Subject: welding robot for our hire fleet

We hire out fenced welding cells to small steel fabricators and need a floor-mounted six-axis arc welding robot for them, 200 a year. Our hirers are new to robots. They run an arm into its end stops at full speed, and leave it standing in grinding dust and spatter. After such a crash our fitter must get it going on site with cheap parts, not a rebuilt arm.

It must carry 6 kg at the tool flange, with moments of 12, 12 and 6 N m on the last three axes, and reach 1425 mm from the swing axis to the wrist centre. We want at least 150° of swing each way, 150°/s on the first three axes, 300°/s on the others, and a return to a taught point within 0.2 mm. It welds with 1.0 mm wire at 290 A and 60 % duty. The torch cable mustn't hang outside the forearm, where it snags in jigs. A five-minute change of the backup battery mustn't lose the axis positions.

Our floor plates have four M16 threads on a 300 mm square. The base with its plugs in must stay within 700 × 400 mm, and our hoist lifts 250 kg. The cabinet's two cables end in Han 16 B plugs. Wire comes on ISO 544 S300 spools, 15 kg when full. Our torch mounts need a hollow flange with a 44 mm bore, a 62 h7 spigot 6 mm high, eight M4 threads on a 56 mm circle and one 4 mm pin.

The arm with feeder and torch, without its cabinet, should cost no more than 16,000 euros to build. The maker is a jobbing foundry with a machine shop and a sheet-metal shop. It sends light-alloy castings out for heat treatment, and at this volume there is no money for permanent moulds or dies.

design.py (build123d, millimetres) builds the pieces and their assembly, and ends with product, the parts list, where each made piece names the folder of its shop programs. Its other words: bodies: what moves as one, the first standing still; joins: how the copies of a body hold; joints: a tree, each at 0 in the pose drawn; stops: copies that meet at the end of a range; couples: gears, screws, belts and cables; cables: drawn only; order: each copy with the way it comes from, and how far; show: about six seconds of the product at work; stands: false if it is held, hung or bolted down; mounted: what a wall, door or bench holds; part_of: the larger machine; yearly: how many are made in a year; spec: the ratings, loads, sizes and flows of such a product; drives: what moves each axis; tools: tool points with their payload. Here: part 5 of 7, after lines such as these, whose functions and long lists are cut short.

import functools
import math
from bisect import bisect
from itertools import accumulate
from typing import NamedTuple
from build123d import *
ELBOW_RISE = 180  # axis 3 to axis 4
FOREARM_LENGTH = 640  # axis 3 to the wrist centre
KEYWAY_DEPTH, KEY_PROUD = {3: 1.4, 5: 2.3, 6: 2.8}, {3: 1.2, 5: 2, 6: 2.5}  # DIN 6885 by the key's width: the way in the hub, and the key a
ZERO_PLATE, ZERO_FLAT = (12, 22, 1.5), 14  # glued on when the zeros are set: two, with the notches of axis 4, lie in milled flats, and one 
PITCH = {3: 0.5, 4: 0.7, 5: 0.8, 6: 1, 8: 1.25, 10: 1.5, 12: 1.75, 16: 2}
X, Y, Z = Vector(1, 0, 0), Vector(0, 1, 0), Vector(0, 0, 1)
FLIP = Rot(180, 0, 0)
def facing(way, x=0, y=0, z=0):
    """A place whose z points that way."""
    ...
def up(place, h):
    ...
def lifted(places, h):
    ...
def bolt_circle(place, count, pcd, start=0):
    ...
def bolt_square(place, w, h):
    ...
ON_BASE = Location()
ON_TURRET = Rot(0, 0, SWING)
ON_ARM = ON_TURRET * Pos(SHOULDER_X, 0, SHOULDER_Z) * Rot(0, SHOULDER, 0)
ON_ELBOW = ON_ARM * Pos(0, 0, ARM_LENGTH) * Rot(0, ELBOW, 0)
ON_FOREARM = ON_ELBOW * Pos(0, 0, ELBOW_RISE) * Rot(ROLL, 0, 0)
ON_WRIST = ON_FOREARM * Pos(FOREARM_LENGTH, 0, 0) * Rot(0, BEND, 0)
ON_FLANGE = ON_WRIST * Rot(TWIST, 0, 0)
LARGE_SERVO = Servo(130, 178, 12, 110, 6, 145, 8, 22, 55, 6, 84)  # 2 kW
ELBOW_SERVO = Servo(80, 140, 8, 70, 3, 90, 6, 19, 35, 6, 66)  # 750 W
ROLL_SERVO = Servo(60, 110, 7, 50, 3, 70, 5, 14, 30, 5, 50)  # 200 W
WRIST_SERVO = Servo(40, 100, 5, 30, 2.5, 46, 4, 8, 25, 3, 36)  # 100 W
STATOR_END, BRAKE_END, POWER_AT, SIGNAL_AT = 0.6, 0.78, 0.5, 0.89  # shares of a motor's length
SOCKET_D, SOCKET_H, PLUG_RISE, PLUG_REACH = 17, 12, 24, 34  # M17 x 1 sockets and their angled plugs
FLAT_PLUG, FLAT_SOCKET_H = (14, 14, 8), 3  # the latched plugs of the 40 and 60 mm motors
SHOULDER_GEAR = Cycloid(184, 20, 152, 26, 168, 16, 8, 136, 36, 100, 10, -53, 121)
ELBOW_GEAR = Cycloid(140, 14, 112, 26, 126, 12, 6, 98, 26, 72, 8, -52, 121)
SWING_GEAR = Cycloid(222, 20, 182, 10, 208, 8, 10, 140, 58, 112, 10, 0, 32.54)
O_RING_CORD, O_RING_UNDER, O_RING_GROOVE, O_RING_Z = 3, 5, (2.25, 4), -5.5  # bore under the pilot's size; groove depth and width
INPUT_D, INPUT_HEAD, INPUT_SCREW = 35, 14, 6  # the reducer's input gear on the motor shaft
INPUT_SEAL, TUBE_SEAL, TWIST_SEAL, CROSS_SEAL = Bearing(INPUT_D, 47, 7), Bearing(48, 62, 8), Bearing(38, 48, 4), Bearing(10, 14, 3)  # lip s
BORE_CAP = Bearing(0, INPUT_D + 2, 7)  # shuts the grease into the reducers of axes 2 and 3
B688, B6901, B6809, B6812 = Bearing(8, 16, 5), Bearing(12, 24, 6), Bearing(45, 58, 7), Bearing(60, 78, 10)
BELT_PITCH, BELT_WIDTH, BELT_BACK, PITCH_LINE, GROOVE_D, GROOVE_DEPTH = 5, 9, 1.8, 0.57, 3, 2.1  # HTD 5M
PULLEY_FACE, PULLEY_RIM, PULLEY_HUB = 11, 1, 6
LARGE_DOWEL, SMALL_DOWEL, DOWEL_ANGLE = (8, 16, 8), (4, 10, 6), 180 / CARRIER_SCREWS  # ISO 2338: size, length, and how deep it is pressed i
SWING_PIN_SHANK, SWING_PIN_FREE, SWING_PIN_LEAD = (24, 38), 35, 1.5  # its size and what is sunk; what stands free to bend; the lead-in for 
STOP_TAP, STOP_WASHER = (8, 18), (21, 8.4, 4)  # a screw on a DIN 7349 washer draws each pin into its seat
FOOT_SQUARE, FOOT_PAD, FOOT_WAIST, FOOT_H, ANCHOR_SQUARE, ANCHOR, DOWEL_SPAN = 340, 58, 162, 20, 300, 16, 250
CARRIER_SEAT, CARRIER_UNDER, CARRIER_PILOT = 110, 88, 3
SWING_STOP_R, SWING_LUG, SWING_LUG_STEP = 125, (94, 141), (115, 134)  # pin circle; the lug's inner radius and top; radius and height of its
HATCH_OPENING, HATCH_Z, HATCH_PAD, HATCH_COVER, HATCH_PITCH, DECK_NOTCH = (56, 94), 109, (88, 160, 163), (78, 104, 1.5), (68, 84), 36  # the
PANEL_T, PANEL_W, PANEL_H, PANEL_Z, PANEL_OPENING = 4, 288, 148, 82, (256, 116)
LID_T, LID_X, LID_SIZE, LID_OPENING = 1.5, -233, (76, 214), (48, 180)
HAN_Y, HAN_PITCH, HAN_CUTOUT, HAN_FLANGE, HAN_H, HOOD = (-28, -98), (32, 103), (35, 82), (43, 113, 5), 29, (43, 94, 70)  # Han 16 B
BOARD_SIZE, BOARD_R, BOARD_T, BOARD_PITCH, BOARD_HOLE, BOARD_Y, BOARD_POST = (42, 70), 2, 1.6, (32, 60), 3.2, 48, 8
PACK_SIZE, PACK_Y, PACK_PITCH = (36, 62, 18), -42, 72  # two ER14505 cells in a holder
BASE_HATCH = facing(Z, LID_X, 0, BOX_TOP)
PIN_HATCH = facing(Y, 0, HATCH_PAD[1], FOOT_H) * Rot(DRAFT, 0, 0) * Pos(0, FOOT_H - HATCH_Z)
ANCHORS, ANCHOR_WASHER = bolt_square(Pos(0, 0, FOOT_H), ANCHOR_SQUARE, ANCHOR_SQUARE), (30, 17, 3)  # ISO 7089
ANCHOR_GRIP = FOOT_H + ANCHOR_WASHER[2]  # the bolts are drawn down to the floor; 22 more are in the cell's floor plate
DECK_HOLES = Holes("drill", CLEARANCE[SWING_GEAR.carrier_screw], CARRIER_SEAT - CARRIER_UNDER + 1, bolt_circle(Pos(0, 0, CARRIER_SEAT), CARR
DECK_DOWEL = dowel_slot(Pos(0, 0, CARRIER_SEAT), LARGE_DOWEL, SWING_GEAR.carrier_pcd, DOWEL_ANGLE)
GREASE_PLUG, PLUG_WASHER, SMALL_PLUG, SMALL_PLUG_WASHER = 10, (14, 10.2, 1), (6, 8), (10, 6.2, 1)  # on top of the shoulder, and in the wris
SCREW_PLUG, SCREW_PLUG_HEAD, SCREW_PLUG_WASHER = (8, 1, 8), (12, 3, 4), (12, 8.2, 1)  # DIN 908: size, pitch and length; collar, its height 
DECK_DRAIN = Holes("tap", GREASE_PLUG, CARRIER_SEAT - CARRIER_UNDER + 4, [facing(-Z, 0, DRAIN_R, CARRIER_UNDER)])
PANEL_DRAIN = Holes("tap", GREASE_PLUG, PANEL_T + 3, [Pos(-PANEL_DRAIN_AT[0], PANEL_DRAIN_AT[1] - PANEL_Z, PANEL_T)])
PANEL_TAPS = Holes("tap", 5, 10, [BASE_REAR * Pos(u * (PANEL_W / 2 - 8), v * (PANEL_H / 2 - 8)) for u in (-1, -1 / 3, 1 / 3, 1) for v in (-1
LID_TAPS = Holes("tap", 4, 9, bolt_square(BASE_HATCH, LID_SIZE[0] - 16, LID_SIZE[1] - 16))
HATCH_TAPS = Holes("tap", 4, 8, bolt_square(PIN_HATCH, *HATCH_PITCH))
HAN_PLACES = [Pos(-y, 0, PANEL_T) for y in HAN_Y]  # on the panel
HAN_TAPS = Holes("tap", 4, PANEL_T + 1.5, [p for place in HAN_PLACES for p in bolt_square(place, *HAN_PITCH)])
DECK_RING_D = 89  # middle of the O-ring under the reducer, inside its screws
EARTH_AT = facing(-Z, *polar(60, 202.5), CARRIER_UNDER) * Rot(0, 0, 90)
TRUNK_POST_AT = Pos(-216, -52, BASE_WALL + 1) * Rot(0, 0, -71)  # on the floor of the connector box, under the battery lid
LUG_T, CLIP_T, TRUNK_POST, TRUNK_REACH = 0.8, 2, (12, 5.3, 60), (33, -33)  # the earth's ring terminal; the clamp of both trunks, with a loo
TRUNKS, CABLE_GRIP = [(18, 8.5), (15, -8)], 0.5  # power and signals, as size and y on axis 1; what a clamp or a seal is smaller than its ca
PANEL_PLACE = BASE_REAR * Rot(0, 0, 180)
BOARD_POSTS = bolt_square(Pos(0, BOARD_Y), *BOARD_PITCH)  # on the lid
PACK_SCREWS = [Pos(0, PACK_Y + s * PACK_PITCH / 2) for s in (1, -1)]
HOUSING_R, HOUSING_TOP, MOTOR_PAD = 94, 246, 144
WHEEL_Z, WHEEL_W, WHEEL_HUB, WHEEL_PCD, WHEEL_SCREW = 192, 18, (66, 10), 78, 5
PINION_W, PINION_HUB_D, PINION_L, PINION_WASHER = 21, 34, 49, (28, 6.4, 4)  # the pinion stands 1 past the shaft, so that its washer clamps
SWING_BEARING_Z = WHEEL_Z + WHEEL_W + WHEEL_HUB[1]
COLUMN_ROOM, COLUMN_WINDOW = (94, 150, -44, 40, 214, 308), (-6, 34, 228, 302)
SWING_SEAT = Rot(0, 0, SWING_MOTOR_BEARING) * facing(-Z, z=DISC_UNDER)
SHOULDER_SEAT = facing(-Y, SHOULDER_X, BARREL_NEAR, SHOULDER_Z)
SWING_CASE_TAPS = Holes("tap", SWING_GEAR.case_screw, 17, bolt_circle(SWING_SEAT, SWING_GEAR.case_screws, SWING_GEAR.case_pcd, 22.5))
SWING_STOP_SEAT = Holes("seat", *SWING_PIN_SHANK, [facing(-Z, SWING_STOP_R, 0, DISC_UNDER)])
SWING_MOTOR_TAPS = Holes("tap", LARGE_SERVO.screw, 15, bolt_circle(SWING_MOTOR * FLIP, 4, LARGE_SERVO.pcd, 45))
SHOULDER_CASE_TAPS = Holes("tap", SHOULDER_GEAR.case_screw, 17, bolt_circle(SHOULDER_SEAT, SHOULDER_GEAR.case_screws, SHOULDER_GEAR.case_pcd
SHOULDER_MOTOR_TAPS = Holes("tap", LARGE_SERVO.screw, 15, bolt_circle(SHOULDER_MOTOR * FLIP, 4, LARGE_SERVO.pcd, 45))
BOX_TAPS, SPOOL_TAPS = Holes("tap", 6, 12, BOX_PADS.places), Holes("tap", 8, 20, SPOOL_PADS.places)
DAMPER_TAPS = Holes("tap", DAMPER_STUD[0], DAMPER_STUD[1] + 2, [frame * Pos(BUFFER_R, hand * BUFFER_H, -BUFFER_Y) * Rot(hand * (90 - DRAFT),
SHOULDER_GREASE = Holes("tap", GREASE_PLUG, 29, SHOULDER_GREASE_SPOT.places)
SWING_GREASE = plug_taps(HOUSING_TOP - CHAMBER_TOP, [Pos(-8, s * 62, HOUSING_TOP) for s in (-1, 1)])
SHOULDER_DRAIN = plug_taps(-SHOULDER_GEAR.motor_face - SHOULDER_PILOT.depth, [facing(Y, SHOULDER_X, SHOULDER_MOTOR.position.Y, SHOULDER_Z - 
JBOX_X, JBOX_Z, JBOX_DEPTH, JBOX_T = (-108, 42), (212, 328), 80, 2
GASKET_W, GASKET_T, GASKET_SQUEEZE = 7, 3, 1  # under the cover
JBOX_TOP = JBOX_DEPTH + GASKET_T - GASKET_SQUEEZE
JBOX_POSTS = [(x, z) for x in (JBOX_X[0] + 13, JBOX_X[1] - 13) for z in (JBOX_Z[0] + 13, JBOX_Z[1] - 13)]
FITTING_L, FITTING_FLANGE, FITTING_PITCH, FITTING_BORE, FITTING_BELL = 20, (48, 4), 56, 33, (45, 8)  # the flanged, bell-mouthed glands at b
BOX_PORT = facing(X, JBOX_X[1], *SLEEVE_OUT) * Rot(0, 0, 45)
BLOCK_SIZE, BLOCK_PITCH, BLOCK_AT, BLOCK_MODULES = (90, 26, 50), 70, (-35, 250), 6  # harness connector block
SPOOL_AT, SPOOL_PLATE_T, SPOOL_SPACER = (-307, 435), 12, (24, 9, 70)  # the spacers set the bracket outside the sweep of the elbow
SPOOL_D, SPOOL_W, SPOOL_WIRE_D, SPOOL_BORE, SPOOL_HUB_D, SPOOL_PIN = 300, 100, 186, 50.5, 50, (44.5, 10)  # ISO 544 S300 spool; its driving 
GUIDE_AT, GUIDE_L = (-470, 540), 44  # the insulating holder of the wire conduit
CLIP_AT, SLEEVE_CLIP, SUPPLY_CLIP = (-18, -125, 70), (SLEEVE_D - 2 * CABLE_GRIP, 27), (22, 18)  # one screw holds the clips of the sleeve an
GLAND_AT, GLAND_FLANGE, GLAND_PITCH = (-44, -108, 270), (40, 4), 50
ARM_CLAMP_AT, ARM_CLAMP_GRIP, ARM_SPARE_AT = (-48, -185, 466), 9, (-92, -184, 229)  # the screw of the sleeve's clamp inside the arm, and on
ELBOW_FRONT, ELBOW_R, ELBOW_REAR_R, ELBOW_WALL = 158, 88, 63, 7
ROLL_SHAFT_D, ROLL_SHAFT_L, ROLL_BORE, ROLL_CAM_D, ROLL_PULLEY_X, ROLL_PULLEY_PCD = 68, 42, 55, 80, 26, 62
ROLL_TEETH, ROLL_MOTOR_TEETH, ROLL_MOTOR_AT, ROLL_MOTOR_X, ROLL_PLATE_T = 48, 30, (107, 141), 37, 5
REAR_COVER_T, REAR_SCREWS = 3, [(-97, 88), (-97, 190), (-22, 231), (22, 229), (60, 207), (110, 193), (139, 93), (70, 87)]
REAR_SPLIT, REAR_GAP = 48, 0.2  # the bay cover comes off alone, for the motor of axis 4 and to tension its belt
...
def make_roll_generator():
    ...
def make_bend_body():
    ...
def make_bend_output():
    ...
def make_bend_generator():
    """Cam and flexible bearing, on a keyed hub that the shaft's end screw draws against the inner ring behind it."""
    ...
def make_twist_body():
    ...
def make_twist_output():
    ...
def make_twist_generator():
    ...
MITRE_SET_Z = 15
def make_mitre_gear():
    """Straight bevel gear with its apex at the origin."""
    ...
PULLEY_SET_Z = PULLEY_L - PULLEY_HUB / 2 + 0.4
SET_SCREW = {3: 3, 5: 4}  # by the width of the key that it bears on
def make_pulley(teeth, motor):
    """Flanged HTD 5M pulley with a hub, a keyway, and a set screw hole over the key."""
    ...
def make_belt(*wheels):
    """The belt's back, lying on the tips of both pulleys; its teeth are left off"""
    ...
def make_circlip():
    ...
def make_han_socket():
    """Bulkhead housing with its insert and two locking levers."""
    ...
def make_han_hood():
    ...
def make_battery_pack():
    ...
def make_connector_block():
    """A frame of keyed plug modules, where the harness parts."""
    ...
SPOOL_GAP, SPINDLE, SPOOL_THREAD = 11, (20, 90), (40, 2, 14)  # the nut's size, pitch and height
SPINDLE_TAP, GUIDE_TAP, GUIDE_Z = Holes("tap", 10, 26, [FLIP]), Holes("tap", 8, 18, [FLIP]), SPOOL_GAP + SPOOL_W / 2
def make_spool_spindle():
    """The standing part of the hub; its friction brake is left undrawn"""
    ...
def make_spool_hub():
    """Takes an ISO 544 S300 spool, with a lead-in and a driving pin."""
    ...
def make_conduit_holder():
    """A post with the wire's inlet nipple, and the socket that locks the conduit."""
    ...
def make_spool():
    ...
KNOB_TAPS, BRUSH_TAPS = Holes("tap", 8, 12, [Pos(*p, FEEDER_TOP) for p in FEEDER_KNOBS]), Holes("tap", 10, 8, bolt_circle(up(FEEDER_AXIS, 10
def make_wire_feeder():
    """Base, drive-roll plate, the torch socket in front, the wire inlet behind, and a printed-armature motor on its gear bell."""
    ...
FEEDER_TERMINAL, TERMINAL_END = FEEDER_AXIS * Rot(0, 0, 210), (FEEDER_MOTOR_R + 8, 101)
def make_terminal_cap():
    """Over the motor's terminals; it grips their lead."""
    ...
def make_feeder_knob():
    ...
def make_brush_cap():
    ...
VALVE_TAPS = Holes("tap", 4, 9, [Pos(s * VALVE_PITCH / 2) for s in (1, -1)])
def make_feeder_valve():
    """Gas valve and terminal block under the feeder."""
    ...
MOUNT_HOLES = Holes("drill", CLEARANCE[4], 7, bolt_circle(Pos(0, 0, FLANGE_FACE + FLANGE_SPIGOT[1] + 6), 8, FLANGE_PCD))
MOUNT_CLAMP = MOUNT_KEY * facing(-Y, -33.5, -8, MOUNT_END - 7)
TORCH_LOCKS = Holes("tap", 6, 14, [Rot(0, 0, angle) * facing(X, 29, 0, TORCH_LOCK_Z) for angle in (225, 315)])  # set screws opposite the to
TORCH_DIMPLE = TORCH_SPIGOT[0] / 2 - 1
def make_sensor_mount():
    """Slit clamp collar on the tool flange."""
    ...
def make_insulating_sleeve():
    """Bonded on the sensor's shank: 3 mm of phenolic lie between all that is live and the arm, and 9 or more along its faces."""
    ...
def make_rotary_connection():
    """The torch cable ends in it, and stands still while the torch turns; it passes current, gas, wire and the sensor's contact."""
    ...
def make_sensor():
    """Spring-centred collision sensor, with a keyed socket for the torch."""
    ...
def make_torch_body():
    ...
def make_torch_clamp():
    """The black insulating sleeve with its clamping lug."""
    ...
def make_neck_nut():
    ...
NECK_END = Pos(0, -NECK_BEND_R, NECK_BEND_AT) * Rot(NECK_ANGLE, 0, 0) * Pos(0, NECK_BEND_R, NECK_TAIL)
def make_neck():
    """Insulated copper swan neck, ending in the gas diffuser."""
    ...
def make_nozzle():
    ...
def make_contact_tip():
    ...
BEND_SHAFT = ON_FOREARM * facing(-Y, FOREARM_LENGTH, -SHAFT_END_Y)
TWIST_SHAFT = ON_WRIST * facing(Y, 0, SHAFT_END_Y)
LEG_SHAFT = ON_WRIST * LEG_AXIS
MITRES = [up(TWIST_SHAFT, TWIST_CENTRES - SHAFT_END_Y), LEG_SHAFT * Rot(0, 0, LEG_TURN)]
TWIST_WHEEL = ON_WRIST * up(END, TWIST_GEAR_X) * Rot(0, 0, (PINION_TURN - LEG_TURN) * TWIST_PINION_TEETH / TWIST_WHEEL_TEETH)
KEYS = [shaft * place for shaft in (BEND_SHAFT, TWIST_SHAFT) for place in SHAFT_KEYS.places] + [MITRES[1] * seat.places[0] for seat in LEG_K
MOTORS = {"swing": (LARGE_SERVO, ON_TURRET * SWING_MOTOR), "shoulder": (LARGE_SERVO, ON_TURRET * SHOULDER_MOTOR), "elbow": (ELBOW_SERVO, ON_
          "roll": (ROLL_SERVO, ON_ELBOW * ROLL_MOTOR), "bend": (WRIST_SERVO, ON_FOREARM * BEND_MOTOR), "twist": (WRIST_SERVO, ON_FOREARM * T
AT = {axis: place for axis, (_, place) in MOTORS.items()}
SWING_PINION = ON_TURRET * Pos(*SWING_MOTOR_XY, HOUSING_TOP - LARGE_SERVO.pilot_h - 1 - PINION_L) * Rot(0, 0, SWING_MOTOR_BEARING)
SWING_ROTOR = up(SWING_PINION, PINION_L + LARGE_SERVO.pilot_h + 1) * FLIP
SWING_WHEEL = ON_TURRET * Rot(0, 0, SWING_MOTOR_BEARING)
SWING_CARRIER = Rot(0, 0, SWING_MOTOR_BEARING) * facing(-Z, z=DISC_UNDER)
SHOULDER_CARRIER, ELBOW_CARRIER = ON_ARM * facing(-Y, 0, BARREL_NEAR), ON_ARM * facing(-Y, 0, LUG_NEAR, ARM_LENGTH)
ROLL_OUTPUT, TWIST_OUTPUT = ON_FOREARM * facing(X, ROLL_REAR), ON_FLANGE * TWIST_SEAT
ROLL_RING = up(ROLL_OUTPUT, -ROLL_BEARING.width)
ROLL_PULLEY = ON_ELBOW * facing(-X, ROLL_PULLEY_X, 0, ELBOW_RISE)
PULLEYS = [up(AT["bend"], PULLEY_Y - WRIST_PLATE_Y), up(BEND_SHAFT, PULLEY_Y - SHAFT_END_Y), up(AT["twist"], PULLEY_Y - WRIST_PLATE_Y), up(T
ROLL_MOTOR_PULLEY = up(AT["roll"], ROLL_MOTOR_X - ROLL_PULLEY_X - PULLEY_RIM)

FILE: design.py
PLUGS = [AT[axis] * facing(X, MOTORS[axis][0].frame / 2 + 2, 0, -at * MOTORS[axis][0].length) * Rot(0, 0, way) for axis, way in (("swing", -90), ("shoulder", -90), ("elbow", 90)) for at in (POWER_AT, SIGNAL_AT)]
FLAT_PLUGS = [AT[axis] * facing(X, MOTORS[axis][0].frame / 2 + FLAT_SOCKET_H, 0, -at * MOTORS[axis][0].length) for axis in ("roll", "bend", "twist") for at in (POWER_AT, SIGNAL_AT)]
TORCH = ON_FLANGE * END
SPOOL, GUIDE = (ON_TURRET * facing(Y, x, SPOOL_Y, z) for x, z in (SPOOL_AT, GUIDE_AT))
JBOX, LID = ON_TURRET * JBOX_PLACE, BASE_HATCH
BOARD = LID * Pos(0, BOARD_Y, -BOARD_POST) * FLIP
BLOCK = JBOX * Pos(*BLOCK_AT, JBOX_T)
FITTINGS = [ON_TURRET * BOX_PORT, ON_ELBOW * SLEEVE_PORT.places[0]]
FITTING_NUTS = [up(place, -JBOX_T) * FLIP for place in bolt_circle(FITTINGS[0], 2, FITTING_PITCH)]
CLIPS = [ON_ARM * CLIP_FACE.places[0], up(ON_ARM * CLIP_FACE.places[0], CLIP_T) * Rot(0, 0, 180)]
ARM_CLAMP = up(ON_ARM * ARM_CLAMP_FACE.places[0], -ARM_CLAMP_GRIP) * FLIP
GLAND = ON_ARM * GLAND_FACE.places[0]
STOPS, BUFFERS = [ON_TURRET * SWING_STOP_SEAT.places[0], ON_ELBOW * ELBOW_STOP_SEAT.places[0]], [ON_TURRET * place for place in DAMPER_TAPS.places]
STOP_SLEEVES, STOP_WASHERS = [up(STOPS[0], SWING_PIN_FREE), STOPS[1]], [ON_ELBOW * ELBOW_STOP_SPOT.places[0], ON_TURRET * Pos(SWING_STOP_R, 0, COLUMN_ROOM[4])]
LARGE_DOWELS = lifted([DECK_DOWEL.places[0], *(ON_ARM * hole.places[0] for hole in HUB_DOWELS)], LARGE_DOWEL[2] - LARGE_DOWEL[1])
SMALL_DOWELS = [up(ON_FOREARM * FOREARM_DOWEL.places[0], SMALL_DOWEL[2] - SMALL_DOWEL[1]), up(ON_WRIST * LEG_DOWEL.places[0], -SMALL_DOWEL[2]), up(TORCH, FLANGE_REAR - SMALL_DOWEL[1]) * FLANGE_DOWEL.places[0]]
PLATE_DOWELS = lifted([ON_WRIST * place for place in RING_DOWELS.places], -PLATE_DOWEL[2])
NEAR_COVER, FAR_COVER = ON_FOREARM * up(SIDE, SIDE_Y), ON_FOREARM * facing(Y, 0, SIDE_Y)
ZERO_PLATES = [*lifted([ON_ELBOW * MOUTH_MARK, ON_FOREARM * ROOT_MARK], -ZERO_PLATE[2]), ON_FOREARM * FORK_MARK]
VALVE = ON_ELBOW * Pos(*VALVE_AT, SHELF_Z)
FEEDER_BUSHES = [ON_ELBOW * facing(-Z, *p, SHELF_Z) for p in FEEDER_SCREWS]


class Screws(NamedTuple):
    standard: str
    d: int
    length: int
    body: str
    places: list


def screws(d, length, body, frame, places, grip=0, standard="ISO4762"):
    return Screws(standard, d, length, body, [up(frame * place, grip) for place in places])


def set_screws(body, hub, z, length, motor=WRIST_SERVO):
    """Each bears on a key; the key carries the torque, and the screw holds the hub along the shaft."""
    return screws(SET_SCREW[motor.key], length, body, hub, [facing(X, motor.shaft / 2 + KEY_PROUD[motor.key] + length, 0, z)], standard="ISO4026")


def screw_plugs(body, frame, taps):
    return screws(taps.d, SCREW_PLUG[2], body, frame, taps.places, SCREW_PLUG_WASHER[2], "DIN908")


# Cap screws are of class 12.9. Those in turning parts, and all set screws, are fitted with thread locker; the faces round the grease rooms with flange sealant.
BUTTON = "ISO7380"
SCREWS = {
    "Panel screw": screws(5, 12, "base", ON_BASE, PANEL_TAPS.places, PANEL_T, BUTTON),
    "Socket screw": screws(4, 10, "base", PANEL_PLACE, HAN_TAPS.places, HAN_FLANGE[2]),
    "Earth screw": screws(5, 10, "base", ON_BASE, [EARTH_AT], LUG_T),
    "Trunk clip screw": screws(5, 70, "base", ON_BASE, [TRUNK_POST_AT], TRUNK_POST[2] + CLIP_T),
    "Lid screw": screws(4, 8, "base", ON_BASE, LID_TAPS.places, LID_T, BUTTON),
    "Hatch screw": screws(4, 8, "base", ON_BASE, HATCH_TAPS.places, HATCH_COVER[2], BUTTON),
    "Post screw": screws(3, 5, "base", LID, BOARD_POSTS + PACK_SCREWS, LID_T, BUTTON),
    "Board screw": screws(3, 5, "base", BOARD, bolt_square(Location(), *BOARD_PITCH), BOARD_T, BUTTON),
    "Swing carrier screw": screws(10, 35, "base", ON_BASE, [up(p, CARRIER_UNDER - CARRIER_SEAT) * FLIP for p in DECK_HOLES.places]),
    "Swing case screw": screws(10, 35, "turret", ON_TURRET, SWING_CASE_TAPS.places, SWING_GEAR.flange),
    "Swing stop screw": screws(STOP_TAP[0], 25, "turret", STOP_WASHERS[1], [Location()], STOP_WASHER[2], "ISO4017"),
    "Swing wheel screw": screws(WHEEL_SCREW, 25, "swing wheel", SWING_WHEEL, SLEEVE_TAPS.places, WHEEL_W),
    "Swing pinion screw": screws(INPUT_SCREW, 16, "swing rotor", SWING_PINION, [FLIP], PINION_WASHER[2]),
    "Swing motor screw": screws(8, 25, "turret", ON_TURRET, SWING_MOTOR_TAPS.places, LARGE_SERVO.flange),
    "Grease plug": screw_plugs("turret", ON_TURRET, SWING_GREASE),
    "Shoulder grease plug": screws(GREASE_PLUG, 16, "turret", ON_TURRET, SHOULDER_GREASE.places, PLUG_WASHER[2], "ISO4017"),
    "Shoulder drain plug": screw_plugs("turret", ON_TURRET, SHOULDER_DRAIN),
    "Box screw": screws(6, 12, "turret", ON_TURRET, BOX_TAPS.places, JBOX_T),
    "Box wall screw": screws(4, 8, "turret", JBOX, [Pos(*p) * FLIP for p in JBOX_POSTS + JBOX_BLOCK_SCREWS], 0, BUTTON),
    "Entry frame screw": screws(4, 8, "turret", JBOX, ENTRY_TAPS.places, JBOX_T, BUTTON),
    "Box fitting screw": screws(5, 12, "turret", FITTINGS[0], bolt_circle(Location(), 2, FITTING_PITCH), FITTING_FLANGE[1], BUTTON),
    "Box cover screw": screws(4, 8, "turret", JBOX, [Pos(*p) for p in JBOX_POSTS], JBOX_TOP + JBOX_T, BUTTON),
    "Spool bracket screw": screws(8, 100, "turret", ON_TURRET, SPOOL_TAPS.places, SPOOL_SPACER[2] + SPOOL_PLATE_T),
    "Spool hub screw": screws(10, 35, "turret", SPOOL, SPINDLE_TAP.places, SPOOL_PLATE_T),
    "Conduit holder screw": screws(8, 25, "turret", GUIDE, GUIDE_TAP.places, SPOOL_PLATE_T),
    "Shoulder case screw": screws(8, 35, "turret", ON_TURRET, SHOULDER_CASE_TAPS.places, SHOULDER_GEAR.flange),
    "Shoulder motor screw": screws(8, 25, "turret", ON_TURRET, SHOULDER_MOTOR_TAPS.places, LARGE_SERVO.flange),
    "Shoulder gear screw": screws(INPUT_SCREW, 25, "shoulder rotor", AT["shoulder"], rotor_tap(LARGE_SERVO).places, INPUT_HEAD),
    "Lower hub screw": screws(10, 35, "lower arm", ON_ARM, HUB_SPOTS[0].places),
    "Clip screw": screws(5, 12, "lower arm", ON_ARM, CLIP_TAP.places, 2 * CLIP_T),
    "Sleeve clamp screw": screws(5, 16, "lower arm", ON_ARM, ARM_CLAMP_FACE.places, 0, BUTTON),
    "Spare screw": screws(5, 8, "lower arm", ON_ARM, ARM_SPARE_TAP.places),
    "Gland screw": screws(5, 12, "lower arm", ON_ARM, GLAND_TAPS.places, GLAND_FLANGE[1], BUTTON),
    "Upper hub screw": screws(8, 30, "lower arm", ON_ARM, HUB_SPOTS[1].places),
    "Elbow case screw": screws(6, 25, "elbow", ON_ELBOW, ELBOW_CASE_TAPS.places, ELBOW_GEAR.flange),
    "Elbow motor screw": screws(6, 20, "elbow", ON_ELBOW, ELBOW_MOTOR_TAPS.places, ELBOW_SERVO.flange),
    "Elbow gear screw": screws(INPUT_SCREW, 25, "elbow rotor", AT["elbow"], rotor_tap(ELBOW_SERVO).places, INPUT_HEAD),
    "Elbow grease plug": screw_plugs("elbow", ON_ELBOW, ELBOW_GREASE),
    "Stop pin screw": screws(STOP_TAP[0], 30, "elbow", ON_ELBOW, ELBOW_STOP_SPOT.places, STOP_WASHER[2]),
    "Blanking plug": screws(ELBOW_SPARE_TAP.d, 10, "elbow", ON_ELBOW, ELBOW_SPARE_TAP.places, -2, "ISO4026"),
    "Elbow fitting screw": screws(5, 12, "elbow", ON_ELBOW, FITTING_TAPS.places, FITTING_FLANGE[1], BUTTON),
    "Roll body screw": screws(5, 35, "elbow", ON_ELBOW, ROLL_FIXED_SPOTS.places),
    "Roll flange screw": screws(5, 80, "forearm", ROLL_RING, ROLL_BEARING_SPOTS.places),
    "Roll pulley screw": screws(3, 35, "roll input", ROLL_PULLEY, ROLL_PULLEY_HOLES.places),
    "Roll motor screw": screws(5, 12, "elbow", ON_ELBOW * ROLL_PLATE_PLACE, ROLL_PLATE_TAPS.places, ROLL_SERVO.flange),
    "Roll plate screw": screws(5, 16, "elbow", ON_ELBOW, ROLL_POST_TAPS.places, ROLL_PLATE_T),
    "Roll set screw": set_screws("roll rotor", ROLL_MOTOR_PULLEY, PULLEY_SET_Z, 4, ROLL_SERVO),
    "Rear cover screw": screws(4, 10, "elbow", ON_ELBOW, [p for p in REAR_TAPS.places if p.position.Y < REAR_SPLIT], REAR_COVER_T, BUTTON),
    "Bay cover screw": screws(4, 10, "elbow", ON_ELBOW, [p for p in REAR_TAPS.places if p.position.Y > REAR_SPLIT], REAR_COVER_T, BUTTON),
    "Wrist socket screw": screws(4, 10, "elbow", ON_ELBOW, SOCKET_TAPS.places, WRIST_SOCKET[2], BUTTON),
    "Bracket screw": screws(8, 25, "elbow", ON_ELBOW, BRACKET_TAPS.places, REAR_COVER_T + SHELF_T, "ISO4017"),
    "Feeder screw": screws(6, 25, "elbow", Location(), FEEDER_BUSHES, FEEDER_BUSH[2] + FEEDER_WASHER[2]),
    "Valve screw": screws(4, 12, "elbow", VALVE, VALVE_TAPS.places, SHELF_T, BUTTON),
    "Bend motor screw": screws(4, 8, "forearm", AT["bend"], WRIST_MOTOR_TAPS.places, WRIST_SERVO.flange),
    "Twist motor screw": screws(4, 8, "forearm", AT["twist"], WRIST_MOTOR_TAPS.places, WRIST_SERVO.flange),
    "Bend plate screw": screws(4, 10, "forearm", ON_FOREARM, BEND_PLATE_TAPS.places, WRIST_PLATE[2], BUTTON),
    "Twist plate screw": screws(4, 10, "forearm", ON_FOREARM, TWIST_PLATE_TAPS.places, WRIST_PLATE[2], BUTTON),
    "Bend cap screw": screws(4, 20, "forearm", ON_FOREARM, BEND_TAPS.places, BEND_FLANGE_T + CAP_T),
    "Bend grease plug": screws(*SMALL_PLUG, "forearm", up(BEND_SHAFT, SHAFT_BEARINGS[0] - SHAFT_END_Y), CAP_GREASE.places, SMALL_PLUG_WASHER[2], BUTTON),
    "Bend output screw": screws(BEND_OUT_SCREW, 16, "wrist", ON_WRIST, [up(p, BEND_OUT_Y - LEG_FLAT[1]) * FLIP for p in LEG_HOLES.places]),
    "Near cover screw": screws(4, 16, "forearm", ON_FOREARM, NEAR_COVER_TAPS.places, COVER_GRIP),
    "Far cover screw": screws(4, 16, "forearm", ON_FOREARM, FAR_COVER_TAPS.places, COVER_GRIP),
    "Bend motor set screw": set_screws("bend rotor", PULLEYS[0], PULLEY_SET_Z, 4),
    "Bend pulley set screw": set_screws("bend input", PULLEYS[1], PULLEY_SET_Z, 4),
    "Generator screw": screws(SHAFT_END_TAP.d, 8, "bend input", BEND_SHAFT, SHAFT_END_TAP.places, GENERATOR_PROUD + GENERATOR_WASHER[2], BUTTON),
    "Twist motor set screw": set_screws("twist rotor", PULLEYS[2], PULLEY_SET_Z, 4),
    "Twist pulley set screw": set_screws("twist input", PULLEYS[3], PULLEY_SET_Z, 4),
    "Cross mitre set screw": set_screws("twist input", MITRES[0], MITRE_SET_Z, 3),
    "Leg mitre set screw": set_screws("twist pinion", MITRES[1], MITRE_SET_Z, 3),
    "Twist pinion screw": screws(4, 10, "twist pinion", MITRES[1], [Pos(0, 0, TWIST_GEAR_X + TWIST_GEAR_W)], LEG_WASHER[2]),
    "Wrist grease plug": screws(*SMALL_PLUG, "wrist", ON_WRIST, WRIST_GREASE_SPOTS.places, SMALL_PLUG_WASHER[2], BUTTON),
    "Trunnion screw": screws(3, 20, "wrist", ON_WRIST, KNUCKLE_TAPS.places, TRUNNION_GRIP, BUTTON),
    "Wrist plate screw": screws(4, 20, "wrist", ON_WRIST * RING_SEAT, WRIST_PLATE_SPOTS.places),
    "Twist body screw": screws(4, 16, "wrist", ON_WRIST * RING_SEAT, WRIST_PLATE_TAPS.places, TWIST_FLANGE_T),
    "Flange screw": screws(3, 8, "flange", up(TORCH, FLANGE_REAR), FLANGE_SPOTS.places),
    "Mount screw": screws(4, 16, "flange", TORCH, MOUNT_HOLES.places),
    "Mount clamp screw": screws(5, 20, "flange", TORCH, [MOUNT_CLAMP]),
    "Torch set screw": screws(TORCH_LOCKS.d, 12, "flange", TORCH, TORCH_LOCKS.places, TORCH_DIMPLE + 12 - 29, "ISO4026"),
}


SCREW_PLUGS, SMALL_PLUGS = ("Grease plug", "Shoulder drain plug", "Elbow grease plug"), ("Bend grease plug", "Wrist grease plug")

def washers(size, kits):
    return [up(place, -size[2]) * make_ring(*size) for name in kits for place in SCREWS[name].places]


def fitted(name):
    kit = SCREWS[name]
    return [place * make_screw(kit.standard, kit.d, kit.length) for place in kit.places]


if __name__ == "__main__":
    large_stator, large_brake, large_encoder, large_rotor = (make(LARGE_SERVO) for make in (make_stator, make_brake, make_encoder, make_rotor))
    motor_plate, cross_shaft, mitre, key, flat_plug = make_wrist_motor_plate(), make_cross_shaft(), make_mitre_gear(), make_key(), make_flat_plug()
    socket, hood, damper, buffer, bush = make_han_socket(), make_han_hood(), make_crash_damper(), make_buffer(), make_bush()
    zero_plate, fitting, large_dowel, small_dowel = make_zero_plate(), make_sleeve_fitting(), make_dowel(LARGE_DOWEL), make_dowel(SMALL_DOWEL)
    knob, brush_cap, bore_cap, lead_plug = make_feeder_knob(), make_brush_cap(), make_bore_cap(BORE_CAP), make_lead_plug()
    cross_bearings = [up(shaft, y - SHAFT_END_Y) for shaft in (BEND_SHAFT, TWIST_SHAFT) for y in SHAFT_BEARINGS]
    leg_bearings = [up(LEG_SHAFT, x) for x in LEG_BEARINGS]
    belt_y = PULLEY_Y + PULLEY_RIM + 1
    assembly = Compound(children=[
        ON_BASE * make_base(),  # Base-1
        *[p * make_ring(*ANCHOR_WASHER) for p in ANCHORS],  # Anchor washer
        *[up(p, ANCHOR_WASHER[2]) * make_screw("ISO4017", ANCHOR, ANCHOR_GRIP) for p in ANCHORS],  # Anchor bolt
        Pos(0, 0, CARRIER_UNDER) * make_swing_tube(),  # Swing tube-1
        Pos(0, 0, CARRIER_UNDER) * make_swing_liner(),  # Swing liner-1
        PIN_HATCH * make_hatch_cover(),  # Hatch cover-1
        Pos(0, 0, CARRIER_SEAT - O_RING_GROOVE[0] + O_RING_CORD / 2) * make_o_ring(DECK_RING_D - O_RING_CORD),  # Deck O-ring-1
        EARTH_AT * make_earth_lug(),  # Earth lug-1
        TRUNK_POST_AT * make_ring(*TRUNK_POST),  # Trunk post-1
        up(TRUNK_POST_AT, TRUNK_POST[2]) * make_cable_clip(*((d - CABLE_GRIP, reach) for (d, _), reach in zip(TRUNKS, TRUNK_REACH))),  # Trunk clip-1
        DECK_DRAIN.places[0] * make_drain_fitting(False),  # Drain nipple-1
        PANEL_PLACE * PANEL_DRAIN.places[0] * make_drain_fitting(True),  # Drain outlet-1
        *[place * large_dowel for place in LARGE_DOWELS],  # Large dowel
        *[place * small_dowel for place in SMALL_DOWELS],  # Small dowel
        PANEL_PLACE * make_connector_panel(),  # Connector panel-1
        *[PANEL_PLACE * p * socket for p in HAN_PLACES],  # Base socket
        *[up(PANEL_PLACE * p, HAN_H) * hood for p in HAN_PLACES],  # Base plug
        LID * make_battery_lid(),  # Battery lid-1
        *[up(LID * p, -BOARD_POST) * make_spacer(5.5, 3, BOARD_POST) for p in BOARD_POSTS],  # Board post
        BOARD * make_battery_board(),  # Battery board-1
        LID * Pos(0, PACK_Y) * FLIP * make_battery_pack(),  # Battery pack-1
        SWING_CARRIER * make_carrier(SWING_GEAR),  # Swing carrier-1
        ON_TURRET * SWING_SEAT * make_gear_case(SWING_GEAR, 22.5),  # Swing case-1
        up(ON_TURRET * SWING_SEAT, O_RING_Z) * make_o_ring(SWING_GEAR.pilot - O_RING_UNDER),  # Swing O-ring-1
        SWING_WHEEL * make_centre_sleeve(),  # Swing sleeve-1
        up(SWING_WHEEL, WHEEL_Z) * make_swing_wheel(),  # Swing wheel-1
        up(SWING_WHEEL, SWING_BEARING_Z) * inner_ring(B6812),  # Sleeve bearing inner-1
        up(SWING_WHEEL, SWING_BEARING_Z) * outer_ring(B6812),  # Sleeve bearing outer-1
        ON_TURRET * make_turret(),  # Turret-1
        up(ON_TURRET, HOUSING_TOP - TUBE_SEAL.width) * make_lip_seal(TUBE_SEAL),  # Tube seal-1
        SWING_PINION * make_swing_pinion(),  # Swing pinion-1
        up(SWING_PINION, -PINION_WASHER[2]) * make_ring(*PINION_WASHER),  # Pinion washer-1
        *[AT[axis] * large_stator for axis in ("swing", "shoulder")],  # Large stator
        *[AT[axis] * large_brake for axis in ("swing", "shoulder")],  # Large brake
        *[AT[axis] * large_encoder for axis in ("swing", "shoulder")],  # Large encoder
        *[place * large_rotor for place in (SWING_ROTOR, AT["shoulder"])],  # Large rotor
        *[place * make_plug() for place in PLUGS],  # Motor plug
        *[place * damper for place in BUFFERS],  # Crash damper
        *[place * buffer for place in BUFFERS],  # Buffer
        STOPS[0] * make_stop_pin(),  # Stop pin-1
        STOPS[1] * make_elbow_stop_pin(),  # Elbow stop pin-1
        *[place * make_ring(*STOP_WASHER) for place in STOP_WASHERS],  # Stop pin washer
        *[place * make_stop_sleeve() for place in STOP_SLEEVES],  # Stop sleeve
        JBOX * make_junction_box(),  # Junction box-1
        up(JBOX, JBOX_TOP) * make_junction_cover(),  # Junction cover-1
        up(JBOX, JBOX_TOP - GASKET_T) * make_box_gasket(),  # Box gasket-1
        *[JBOX * Pos(*p, JBOX_T) * make_spacer(7, 4, JBOX_TOP - JBOX_T) for p in JBOX_POSTS],  # Box post
        BLOCK * make_connector_block(),  # Connector block-1
        *[place * fitting for place in FITTINGS],  # Sleeve fitting
        *[place * make_spacer(8, 5, 4.7) for place in FITTING_NUTS],  # Fitting nut
        JBOX * make_entry_frame(),  # Entry frame-1
        *[ON_TURRET * p * make_ring(*SPOOL_SPACER) for p in SPOOL_TAPS.places],  # Spool spacer
        ON_TURRET * SPOOL_PLACE * make_spool_bracket(),  # Spool bracket-1
        GUIDE * make_conduit_holder(),  # Conduit holder-1
        SPOOL * make_spool_spindle(),  # Spool spindle-1
        SPOOL * make_spool_hub(),  # Spool hub-1
        up(SPOOL, SPOOL_GAP) * make_spool(),  # Spool-1
        up(SPOOL, SPOOL_GAP + 3) * make_ring(SPOOL_WIRE_D, SPOOL_WIRE_D - 12, SPOOL_W - 6),  # Welding wire-1
        up(SPOOL, SPOOL_GAP + SPOOL_W) * make_ring(68, SPOOL_THREAD[0], SPOOL_THREAD[2], 2),  # Spool nut-1
        ON_TURRET * SHOULDER_SEAT * make_gear_case(SHOULDER_GEAR),  # Shoulder case-1
        up(ON_TURRET * SHOULDER_SEAT, O_RING_Z) * make_o_ring(SHOULDER_GEAR.pilot - O_RING_UNDER),  # Shoulder O-ring-1
        SHOULDER_CARRIER * make_carrier(SHOULDER_GEAR),  # Shoulder carrier-1
        AT["shoulder"] * make_input_gear(SHOULDER_GEAR, LARGE_SERVO),  # Shoulder input gear-1
        *[up(AT[axis], MOTORS[axis][0].pilot_h + 2 + INPUT_SEAL.width) * FLIP * make_lip_seal(INPUT_SEAL) for axis in ("shoulder", "elbow")],  # Input seal
        *[up(place, gear.nose - BORE_CAP.width) * bore_cap for place, gear in ((SHOULDER_CARRIER, SHOULDER_GEAR), (ELBOW_CARRIER, ELBOW_GEAR))],  # Bore cap
        ON_TURRET * SHOULDER_GREASE.places[0] * make_ring(*PLUG_WASHER),  # Plug washer-1
        *washers(SCREW_PLUG_WASHER, SCREW_PLUGS),  # Screw plug washer
        *washers(SMALL_PLUG_WASHER, SMALL_PLUGS),  # Small plug washer
        ON_ARM * make_lower_arm(),  # Lower arm-1
        CLIPS[0] * make_cable_clip(SLEEVE_CLIP),  # Harness clip-1
        CLIPS[1] * make_cable_clip(SUPPLY_CLIP),  # Supply clip-1
        ARM_CLAMP * make_sleeve_clamp(),  # Sleeve clamp-1
        GLAND * make_supply_gland(),  # Supply gland-1
        ELBOW_CARRIER * make_carrier(ELBOW_GEAR),  # Elbow carrier-1
        ON_ELBOW * ELBOW_SEAT * make_gear_case(ELBOW_GEAR, 15),  # Elbow case-1
        up(ON_ELBOW * ELBOW_SEAT, O_RING_Z) * make_o_ring(ELBOW_GEAR.pilot - O_RING_UNDER),  # Elbow O-ring-1
        AT["elbow"] * make_input_gear(ELBOW_GEAR, ELBOW_SERVO),  # Elbow input gear-1
        ON_ELBOW * make_elbow_housing(),  # Elbow housing-1
        AT["elbow"] * make_stator(ELBOW_SERVO),  # Elbow stator-1
        AT["elbow"] * make_brake(ELBOW_SERVO),  # Elbow brake-1
        AT["elbow"] * make_encoder(ELBOW_SERVO),  # Elbow encoder-1
        AT["elbow"] * make_rotor(ELBOW_SERVO),  # Elbow rotor-1
        ON_ELBOW * facing(X, ELBOW_FRONT, 0, ELBOW_RISE) * make_mouth_felt(),  # Mouth felt-1
        ON_ELBOW * BULKHEAD_SEAT * make_roll_bearing_inner(),  # Roll bearing inner-1
        ROLL_RING * make_roll_bearing_outer(),  # Roll bearing outer-1
        ROLL_OUTPUT * make_roll_drum(),  # Roll drum-1
        ON_ELBOW * ROLL_SEAT * make_roll_body(),  # Roll body-1
        ROLL_OUTPUT * make_roll_output(),  # Roll output-1
        ON_ELBOW * ROLL_SEAT * make_roll_generator(),  # Roll generator-1
        ROLL_PULLEY * make_roll_pulley(),  # Roll pulley-1
        AT["roll"] * make_stator(ROLL_SERVO),  # Roll stator-1
        AT["roll"] * make_brake(ROLL_SERVO),  # Roll brake-1
        AT["roll"] * make_encoder(ROLL_SERVO),  # Roll encoder-1
        AT["roll"] * make_rotor(ROLL_SERVO),  # Roll rotor-1
        *[place * flat_plug for place in FLAT_PLUGS[:2]],  # Roll plug
        ON_ELBOW * ROLL_PLATE_PLACE * make_roll_motor_plate(),  # Roll motor plate-1
        ROLL_MOTOR_PULLEY * make_pulley(ROLL_MOTOR_TEETH, ROLL_SERVO),  # Roll motor pulley-1
        ON_ELBOW * up(END, ROLL_PULLEY_X - 1 - BELT_WIDTH) * make_belt((0, ELBOW_RISE, ROLL_TEETH), (*ROLL_MOTOR_AT, ROLL_MOTOR_TEETH)),  # Roll belt-1
        ON_ELBOW * REAR_COVER_PLACE * make_rear_cover(),  # Rear cover-1
        ON_ELBOW * REAR_COVER_PLACE * make_bay_cover(),  # Bay cover-1
        ON_FOREARM * END * make_roll_tube(),  # Roll tube-1
        ON_ELBOW * facing(-X, -REAR_COVER_T, 0, ELBOW_RISE) * make_rear_felt(),  # Rear felt-1
        ON_ELBOW * SOCKET_SEAT * make_wrist_socket(),  # Wrist socket-1
        *[ON_ELBOW * SOCKET_SEAT * place * lead_plug for place in LEAD_PLUGS],  # Lead plug
        ON_ELBOW * REAR_COVER_PLACE * Pos(*WRIST_GROMMET[:2]) * make_grommet(WRIST_GROMMET[2], WRIST_WAYS),  # Rear grommet-1
        ON_ELBOW * REAR_COVER_PLACE * Pos(*BAY_GROMMET[:2]) * make_grommet(BAY_GROMMET[2], BAY_WAYS),  # Bay grommet-1
        up(ON_ELBOW, SHELF_Z) * make_feeder_bracket(),  # Feeder bracket-1
        up(ON_ELBOW, SHELF_Z + SHELF_T) * make_feeder_pad(),  # Feeder pad-1
        *[place * bush for place in FEEDER_BUSHES],  # Insulating bush
        *[up(place, FEEDER_BUSH[2]) * make_ring(*FEEDER_WASHER) for place in FEEDER_BUSHES],  # Feeder washer
        ON_ELBOW * make_wire_feeder(),  # Wire feeder-1
        ON_ELBOW * FEEDER_TERMINAL * make_terminal_cap(),  # Feeder terminal cap-1
        *[ON_ELBOW * p * knob for p in KNOB_TAPS.places],  # Feeder knob
        *[ON_ELBOW * p * brush_cap for p in BRUSH_TAPS.places],  # Feeder brush cap
        VALVE * make_feeder_valve(),  # Feeder valve-1
        ON_FOREARM * make_forearm(),  # Forearm-1
        NEAR_COVER * make_near_cover(),  # Near cover-1
        FAR_COVER * make_far_cover(),  # Far cover-1
        *[place * zero_plate for place in ZERO_PLATES],  # Zero plate
        ON_FOREARM * END * make_torch_tube(),  # Torch tube-1
        ON_FOREARM * up(END, ROOT_BUSH_X) * make_root_bush(),  # Root bush-1
        ON_FOREARM * END * make_window_bush(),  # Window bush-1
        *[AT[axis] * make_stator(WRIST_SERVO) for axis in ("bend", "twist")],  # Wrist stator
        *[AT[axis] * make_brake(WRIST_SERVO) for axis in ("bend", "twist")],  # Wrist brake
        *[AT[axis] * make_encoder(WRIST_SERVO) for axis in ("bend", "twist")],  # Wrist encoder
        *[AT[axis] * make_rotor(WRIST_SERVO) for axis in ("bend", "twist")],  # Wrist rotor
        *[place * flat_plug for place in FLAT_PLUGS[2:]],  # Wrist plug
        *[AT[axis] * Rot(0, 0, 90) * motor_plate for axis in ("bend", "twist")],  # Wrist motor plate
        *[place * make_pulley(WRIST_TEETH, WRIST_SERVO) for place in PULLEYS],  # Wrist pulley
        ON_FOREARM * up(SIDE, belt_y) * make_belt((BEND_MOTOR_X, WRIST_MOTOR_Z, WRIST_TEETH), (FOREARM_LENGTH, 0, WRIST_TEETH)),  # Bend belt-1
        ON_FOREARM * up(SIDE, -belt_y - BELT_WIDTH) * make_belt((TWIST_MOTOR_X, WRIST_MOTOR_Z, WRIST_TEETH), (FOREARM_LENGTH, 0, WRIST_TEETH)),  # Twist belt-1
        *[place * cross_shaft for place in (BEND_SHAFT, TWIST_SHAFT)],  # Cross shaft
        *[place * key for place in KEYS],  # Key
        *[up(place, CROSS_SEAL_FLOOR - CROSS_SEAL.width) * make_lip_seal(CROSS_SEAL) for place in cross_bearings[::2]],  # Cross seal
        *[place * inner_ring(B688) for place in cross_bearings],  # Cross bearing inner
        *[place * outer_ring(B688) for place in cross_bearings],  # Cross bearing outer
        *[up(place, B688.width) * make_ring(*PULLEY_SPACER) for place in cross_bearings[1::2]],  # Pulley spacer
        ON_FOREARM * BEND_SEAT * make_bend_body(),  # Bend body-1
        ON_WRIST * facing(-Y, 0, BEND_SEAT_Y) * make_bend_output(),  # Bend output-1
        BEND_SHAFT * make_bend_generator(),  # Bend generator-1
        up(BEND_SHAFT * FLIP, GENERATOR_PROUD) * make_ring(*GENERATOR_WASHER),  # Generator washer-1
        up(BEND_SHAFT, SHAFT_BEARINGS[0] - SHAFT_END_Y) * make_bend_cap(),  # Bend cap-1
        ON_WRIST * make_wrist_housing(),  # Wrist housing-1
        ON_WRIST * facing(-Y, 0, KNUCKLE_CAP_Y + KNUCKLE_CAP.width) * make_bore_cap(KNUCKLE_CAP),  # Knuckle cap-1
        up(TWIST_SHAFT, SHAFT_BEARINGS[0] - SHAFT_END_Y) * make_trunnion(),  # Trunnion-1
        up(TWIST_SHAFT, TRUNNION_BEARING_Y - SHAFT_END_Y) * inner_ring(B6809),  # Trunnion bearing inner-1
        up(TWIST_SHAFT, TRUNNION_BEARING_Y - SHAFT_END_Y) * outer_ring(B6809),  # Trunnion bearing outer-1
        *[place * mitre for place in MITRES],  # Mitre gear
        MITRES[1] * make_leg_shaft(),  # Leg shaft-1
        *[place * inner_ring(B6901) for place in leg_bearings],  # Leg bearing inner
        *[place * outer_ring(B6901) for place in leg_bearings],  # Leg bearing outer
        up(leg_bearings[1], B6901.width) * make_circlip(),  # Circlip-1
        up(MITRES[1], TWIST_GEAR_X) * make_twist_pinion(),  # Twist pinion-1
        up(MITRES[1], TWIST_GEAR_X + TWIST_GEAR_W) * make_ring(*LEG_WASHER),  # Leg washer-1
        TWIST_WHEEL * make_twist_wheel(),  # Twist wheel-1
        ON_WRIST * RING_SEAT * make_wrist_plate(),  # Wrist plate-1
        ON_WRIST * TWIST_SEAT * make_twist_body(),  # Twist body-1
        TWIST_OUTPUT * make_twist_output(),  # Twist output-1
        ON_WRIST * TWIST_SEAT * make_twist_generator(),  # Twist generator-1

        PLATE_DOWELS[0] * make_dowel(PLATE_DOWEL),  # Plate dowel-1
        PLATE_DOWELS[1] * make_diamond_pin(PLATE_DOWEL),  # Plate diamond pin-1
        up(ON_WRIST * TWIST_SEAL_SEAT.places[0], 1) * FLIP * make_lip_seal(TWIST_SEAL),  # Twist seal-1
        up(TORCH, RING_REAR) * make_twist_tube(),  # Twist tube-1
        up(TORCH, RING_REAR) * make_twist_liner(),  # Twist liner-1
        up(TORCH, FLANGE_REAR) * make_tool_flange(),  # Tool flange-1
        up(TORCH, FLANGE_REAR) * up(FLANGE_PIN.places[0], -FLANGE_PIN.depth) * make_diamond_pin(TOOL_PIN),  # Flange pin-1
        TORCH * make_sensor_mount(),  # Sensor mount-1
        TORCH * make_sensor(),  # Collision sensor-1
        TORCH * make_insulating_sleeve(),  # Insulating sleeve-1
        TORCH * make_rotary_connection(),  # Rotary connection-1
        TORCH * make_torch_body(),  # Torch body-1
        TORCH * make_torch_clamp(),  # Torch sleeve-1
        TORCH * make_neck(),  # Torch neck-1
        TORCH * make_neck_nut(),  # Neck nut-1
        TORCH * NECK_END * make_contact_tip(),  # Contact tip-1
        TORCH * NECK_END * make_nozzle(),  # Gas nozzle-1
        *fitted("Panel screw"),  # Panel screw
        *fitted("Socket screw"),  # Socket screw
        *fitted("Earth screw"),  # Earth screw
        *fitted("Trunk clip screw"),  # Trunk clip screw
        *fitted("Lid screw"),  # Lid screw
        *fitted("Hatch screw"),  # Hatch screw
        *fitted("Post screw"),  # Post screw
        *fitted("Board screw"),  # Board screw
        *fitted("Swing carrier screw"),  # Swing carrier screw
        *fitted("Swing case screw"),  # Swing case screw
        *fitted("Swing stop screw"),  # Swing stop screw
        *fitted("Swing wheel screw"),  # Swing wheel screw
        *fitted("Swing pinion screw"),  # Swing pinion screw
        *fitted("Swing motor screw"),  # Swing motor screw
        *fitted("Grease plug"),  # Grease plug
        *fitted("Shoulder grease plug"),  # Shoulder grease plug
        *fitted("Shoulder drain plug"),  # Shoulder drain plug
        *fitted("Box screw"),  # Box screw
        *fitted("Box wall screw"),  # Box wall screw
        *fitted("Entry frame screw"),  # Entry frame screw
        *fitted("Box fitting screw"),  # Box fitting screw
        *fitted("Box cover screw"),  # Box cover screw
        *fitted("Spool bracket screw"),  # Spool bracket screw
        *fitted("Spool hub screw"),  # Spool hub screw
        *fitted("Conduit holder screw"),  # Conduit holder screw
        *fitted("Shoulder case screw"),  # Shoulder case screw
        *fitted("Shoulder motor screw"),  # Shoulder motor screw
        *fitted("Shoulder gear screw"),  # Shoulder gear screw
        *fitted("Lower hub screw"),  # Lower hub screw
        *fitted("Clip screw"),  # Clip screw
        *fitted("Sleeve clamp screw"),  # Sleeve clamp screw
        *fitted("Spare screw"),  # Spare screw
        *fitted("Gland screw"),  # Gland screw
        *fitted("Upper hub screw"),  # Upper hub screw
        *fitted("Elbow case screw"),  # Elbow case screw
        *fitted("Elbow motor screw"),  # Elbow motor screw
        *fitted("Elbow gear screw"),  # Elbow gear screw
        *fitted("Elbow grease plug"),  # Elbow grease plug
        *fitted("Stop pin screw"),  # Stop pin screw
        *fitted("Blanking plug"),  # Blanking plug
        *fitted("Elbow fitting screw"),  # Elbow fitting screw
        *fitted("Roll body screw"),  # Roll body screw
        *fitted("Roll flange screw"),  # Roll flange screw
        *fitted("Roll pulley screw"),  # Roll pulley screw
        *fitted("Roll motor screw"),  # Roll motor screw
        *fitted("Roll plate screw"),  # Roll plate screw
        *fitted("Roll set screw"),  # Roll set screw
        *fitted("Rear cover screw"),  # Rear cover screw
        *fitted("Bay cover screw"),  # Bay cover screw
        *fitted("Wrist socket screw"),  # Wrist socket screw
        *fitted("Bracket screw"),  # Bracket screw
        *fitted("Feeder screw"),  # Feeder screw
        *fitted("Valve screw"),  # Valve screw
        *fitted("Bend motor screw"),  # Bend motor screw
        *fitted("Twist motor screw"),  # Twist motor screw
        *fitted("Bend plate screw"),  # Bend plate screw
        *fitted("Twist plate screw"),  # Twist plate screw
        *fitted("Bend cap screw"),  # Bend cap screw
        *fitted("Bend grease plug"),  # Bend grease plug
        *fitted("Bend output screw"),  # Bend output screw
        *fitted("Near cover screw"),  # Near cover screw
        *fitted("Far cover screw"),  # Far cover screw
        *fitted("Bend motor set screw"),  # Bend motor set screw
        *fitted("Bend pulley set screw"),  # Bend pulley set screw
        *fitted("Generator screw"),  # Generator screw
        *fitted("Twist motor set screw"),  # Twist motor set screw
        *fitted("Twist pulley set screw"),  # Twist pulley set screw
        *fitted("Cross mitre set screw"),  # Cross mitre set screw
        *fitted("Leg mitre set screw"),  # Leg mitre set screw
        *fitted("Twist pinion screw"),  # Twist pinion screw
        *fitted("Wrist grease plug"),  # Wrist grease plug
        *fitted("Trunnion screw"),  # Trunnion screw
        *fitted("Wrist plate screw"),  # Wrist plate screw
        *fitted("Twist body screw"),  # Twist body screw
        *fitted("Flange screw"),  # Flange screw
        *fitted("Mount screw"),  # Mount screw
        *fitted("Mount clamp screw"),  # Mount clamp screw
        *fitted("Torch set screw"),  # Torch set screw
    ])

# ================================================================ The product
RED, BLACK, GREY = "#e0141e paint", "black paint", "light grey paint"
IRON, DUCTILE, CAST_ALLOY, ALLOY = "cast iron", "ductile iron", "aluminium A356", "aluminium 6061-T6"
GEAR_STEEL, SHAFT_STEEL, SHEET, PLATE = "case-hardening steel 16MnCr5", "alloy steel 42CrMo4", "steel DC01", "mild steel S235"
MADE = {"Base": (IRON, BLACK), "Turret": (DUCTILE, RED), "Lower arm": (DUCTILE, RED), "Elbow housing": (CAST_ALLOY, RED), "Forearm": (CAST_ALLOY, RED), "Near cover": (CAST_ALLOY, RED), "Far cover": (CAST_ALLOY, RED),
        "Wrist housing": (CAST_ALLOY, RED), "Wrist plate": (ALLOY, RED), "Tool flange": (SHAFT_STEEL, "blackened steel"), "Swing tube": ("steel C45", "steel"), "Swing wheel": (GEAR_STEEL, "steel"), "Swing pinion": (GEAR_STEEL, "steel"),
        "Roll pulley": (ALLOY, "aluminium"), "Roll tube": ("acetal (POM)", "black plastic"), "Cross shaft": (SHAFT_STEEL, "steel"), "Leg shaft": (SHAFT_STEEL, "steel"), "Twist pinion": (GEAR_STEEL, "steel"), "Twist wheel": (GEAR_STEEL, "steel"),
        "Bend cap": (ALLOY, "aluminium"), "Trunnion": (SHAFT_STEEL, "steel"), "Connector panel": (PLATE, BLACK), "Battery lid": ("galvanised steel DX51D", "zinc steel"), "Junction box": (SHEET, RED), "Junction cover": (SHEET, BLACK),
        "Spool bracket": (PLATE, BLACK), "Rear cover": (PLATE, RED), "Roll motor plate": (PLATE, "zinc steel"), "Wrist motor plate": (PLATE, "zinc steel"), "Feeder bracket": (PLATE, RED),
        "Feeder pad": ("phenolic laminate", "black plastic"), "Battery board": ("FR4", "green plastic"), "Twist tube": ("steel C45", "steel"), "Bay cover": (PLATE, RED), "Torch tube": ("acetal (POM)", "black plastic"),
        "Root bush": ("rubber NBR", "black rubber"), "Twist liner": ("acetal (POM)", "black plastic"), "Box gasket": ("foam", "black rubber"), "Mouth felt": ("felt", "black rubber"),
        "Rear felt": ("felt", "black rubber"), "Roll drum": ("steel C45", "steel"), "Swing liner": ("acetal (POM)", "black plastic"), "Hatch cover": (SHEET, BLACK),
        "Elbow stop pin": ("structural steel S355", "blackened steel"), "Zero plate": (SHEET, BLACK), "Stop pin": ("structural steel S355", "blackened steel")}


def point(place, x=0, y=0, z=0):
    return list((place * Pos(x, y, z)).position)


def heading(place, way=Z):
    return list((place * Pos(way)).position - place.position)


def thread(d, pitch, place, z0, z1, male=False):
    return {"male": male, "d": d, "pitch": pitch, "from": point(place, z=z0), "to": point(place, z=z1)}


def tapped(*sets):
    return [thread(holes.d, holes.pitch or PITCH[holes.d], place, 0, -holes.depth) for holes in sets for place in holes.places]


def cross_tapped(z, outer, motor=WRIST_SERVO):
    """The thread of a set screw, down to the keyway."""
    d = SET_SCREW[motor.key]
    return [thread(d, PITCH[d], facing(X, z=z), outer / 2, motor.shaft / 2 + KEYWAY_DEPTH[motor.key])]


def bought(name, material, finish, grams, threads=()):
    return {"bought": name, "material": material, "finish": finish, "grams": grams, **({"threads": list(threads)} if threads else {})}


def servo(size, motor, rating, *grams):
    """The four parts of one motor, and the plugs that a small one comes with."""
    name = f"AC servo motor {rating}, 3000 rpm rated and {4500 if motor.frame > 60 else 6000} at most, with keyed shaft, 24 V brake and 23-bit absolute encoder"
    sockets = [[thread(SOCKET_D, 1, facing(X, z=-at * motor.length), motor.frame / 2 + SOCKET_H, motor.frame / 2 + 2, True)] * (motor.frame > 60) for at in (POWER_AT, SIGNAL_AT)]
    threads = {"stator": sockets[0], "brake": [], "encoder": sockets[1], "rotor": tapped(rotor_tap(motor)) * (motor.shaft > 16), "plug": []}
    return {f"{size} {part}": bought(name, "steel", "steel" if part == "rotor" else BLACK, mass, threads[part]) for part, mass in zip(threads, grams)}


SWING_UNIT, SHOULDER_UNIT, ELBOW_UNIT = "hollow cycloidal reducer, size 50C, 32.54:1, 490 N m", "cycloidal reducer, size 60N, 121:1, 600 N m", "cycloidal reducer, size 25N, 121:1, 245 N m"
# Axes 4 and 6 take the large-bore series, whose gear is wider for its case than that of the ordinary hollow units (those have bores of 36 and 29).
ROLL_UNIT = "large-bore strain wave reducer like Harmonic Drive FBS-32-50-2UH, 142 across, bore 55, 50:1, 43 N m, 92 peak, sealed and greased for life"
TWIST_UNIT = "large-bore strain wave reducer like Harmonic Drive FBS-25-30-2UH, 110 across, bore 41, 30:1, 15 N m, 25 peak"
ROLL_BEARING_UNIT = "sealed, preloaded crossed roller bearing with mounting holes like INA XU060111, 78 x 146 x 16, 22 kN dynamic, 1200 N m static tilting moment"
WRIST_CONNECTOR = "connector block with four keyed, latched plugs, 5 A 250 V; the two encoder plugs take a service cell"
BEND_UNIT = "strain wave reducer with keyed wave generator, size 17, 80:1, 22 N m"
SENSOR_UNIT = "torch collision sensor with 24 V break contact, insulating sleeve and endless rotary connection, 350 A"
SPOOL_UNIT, SMALL_BEARING, LEG_BEARING = "braked spool hub 50 mm with driving pin, for ISO 544 S300", "sealed ball bearing 688-2RS, 8 x 16 x 5", "open ball bearing 6901, 12 x 24 x 6"
HAN = "keyed Han 16 B connector pair, 40 poles, with locking levers, 16 A 500 V"
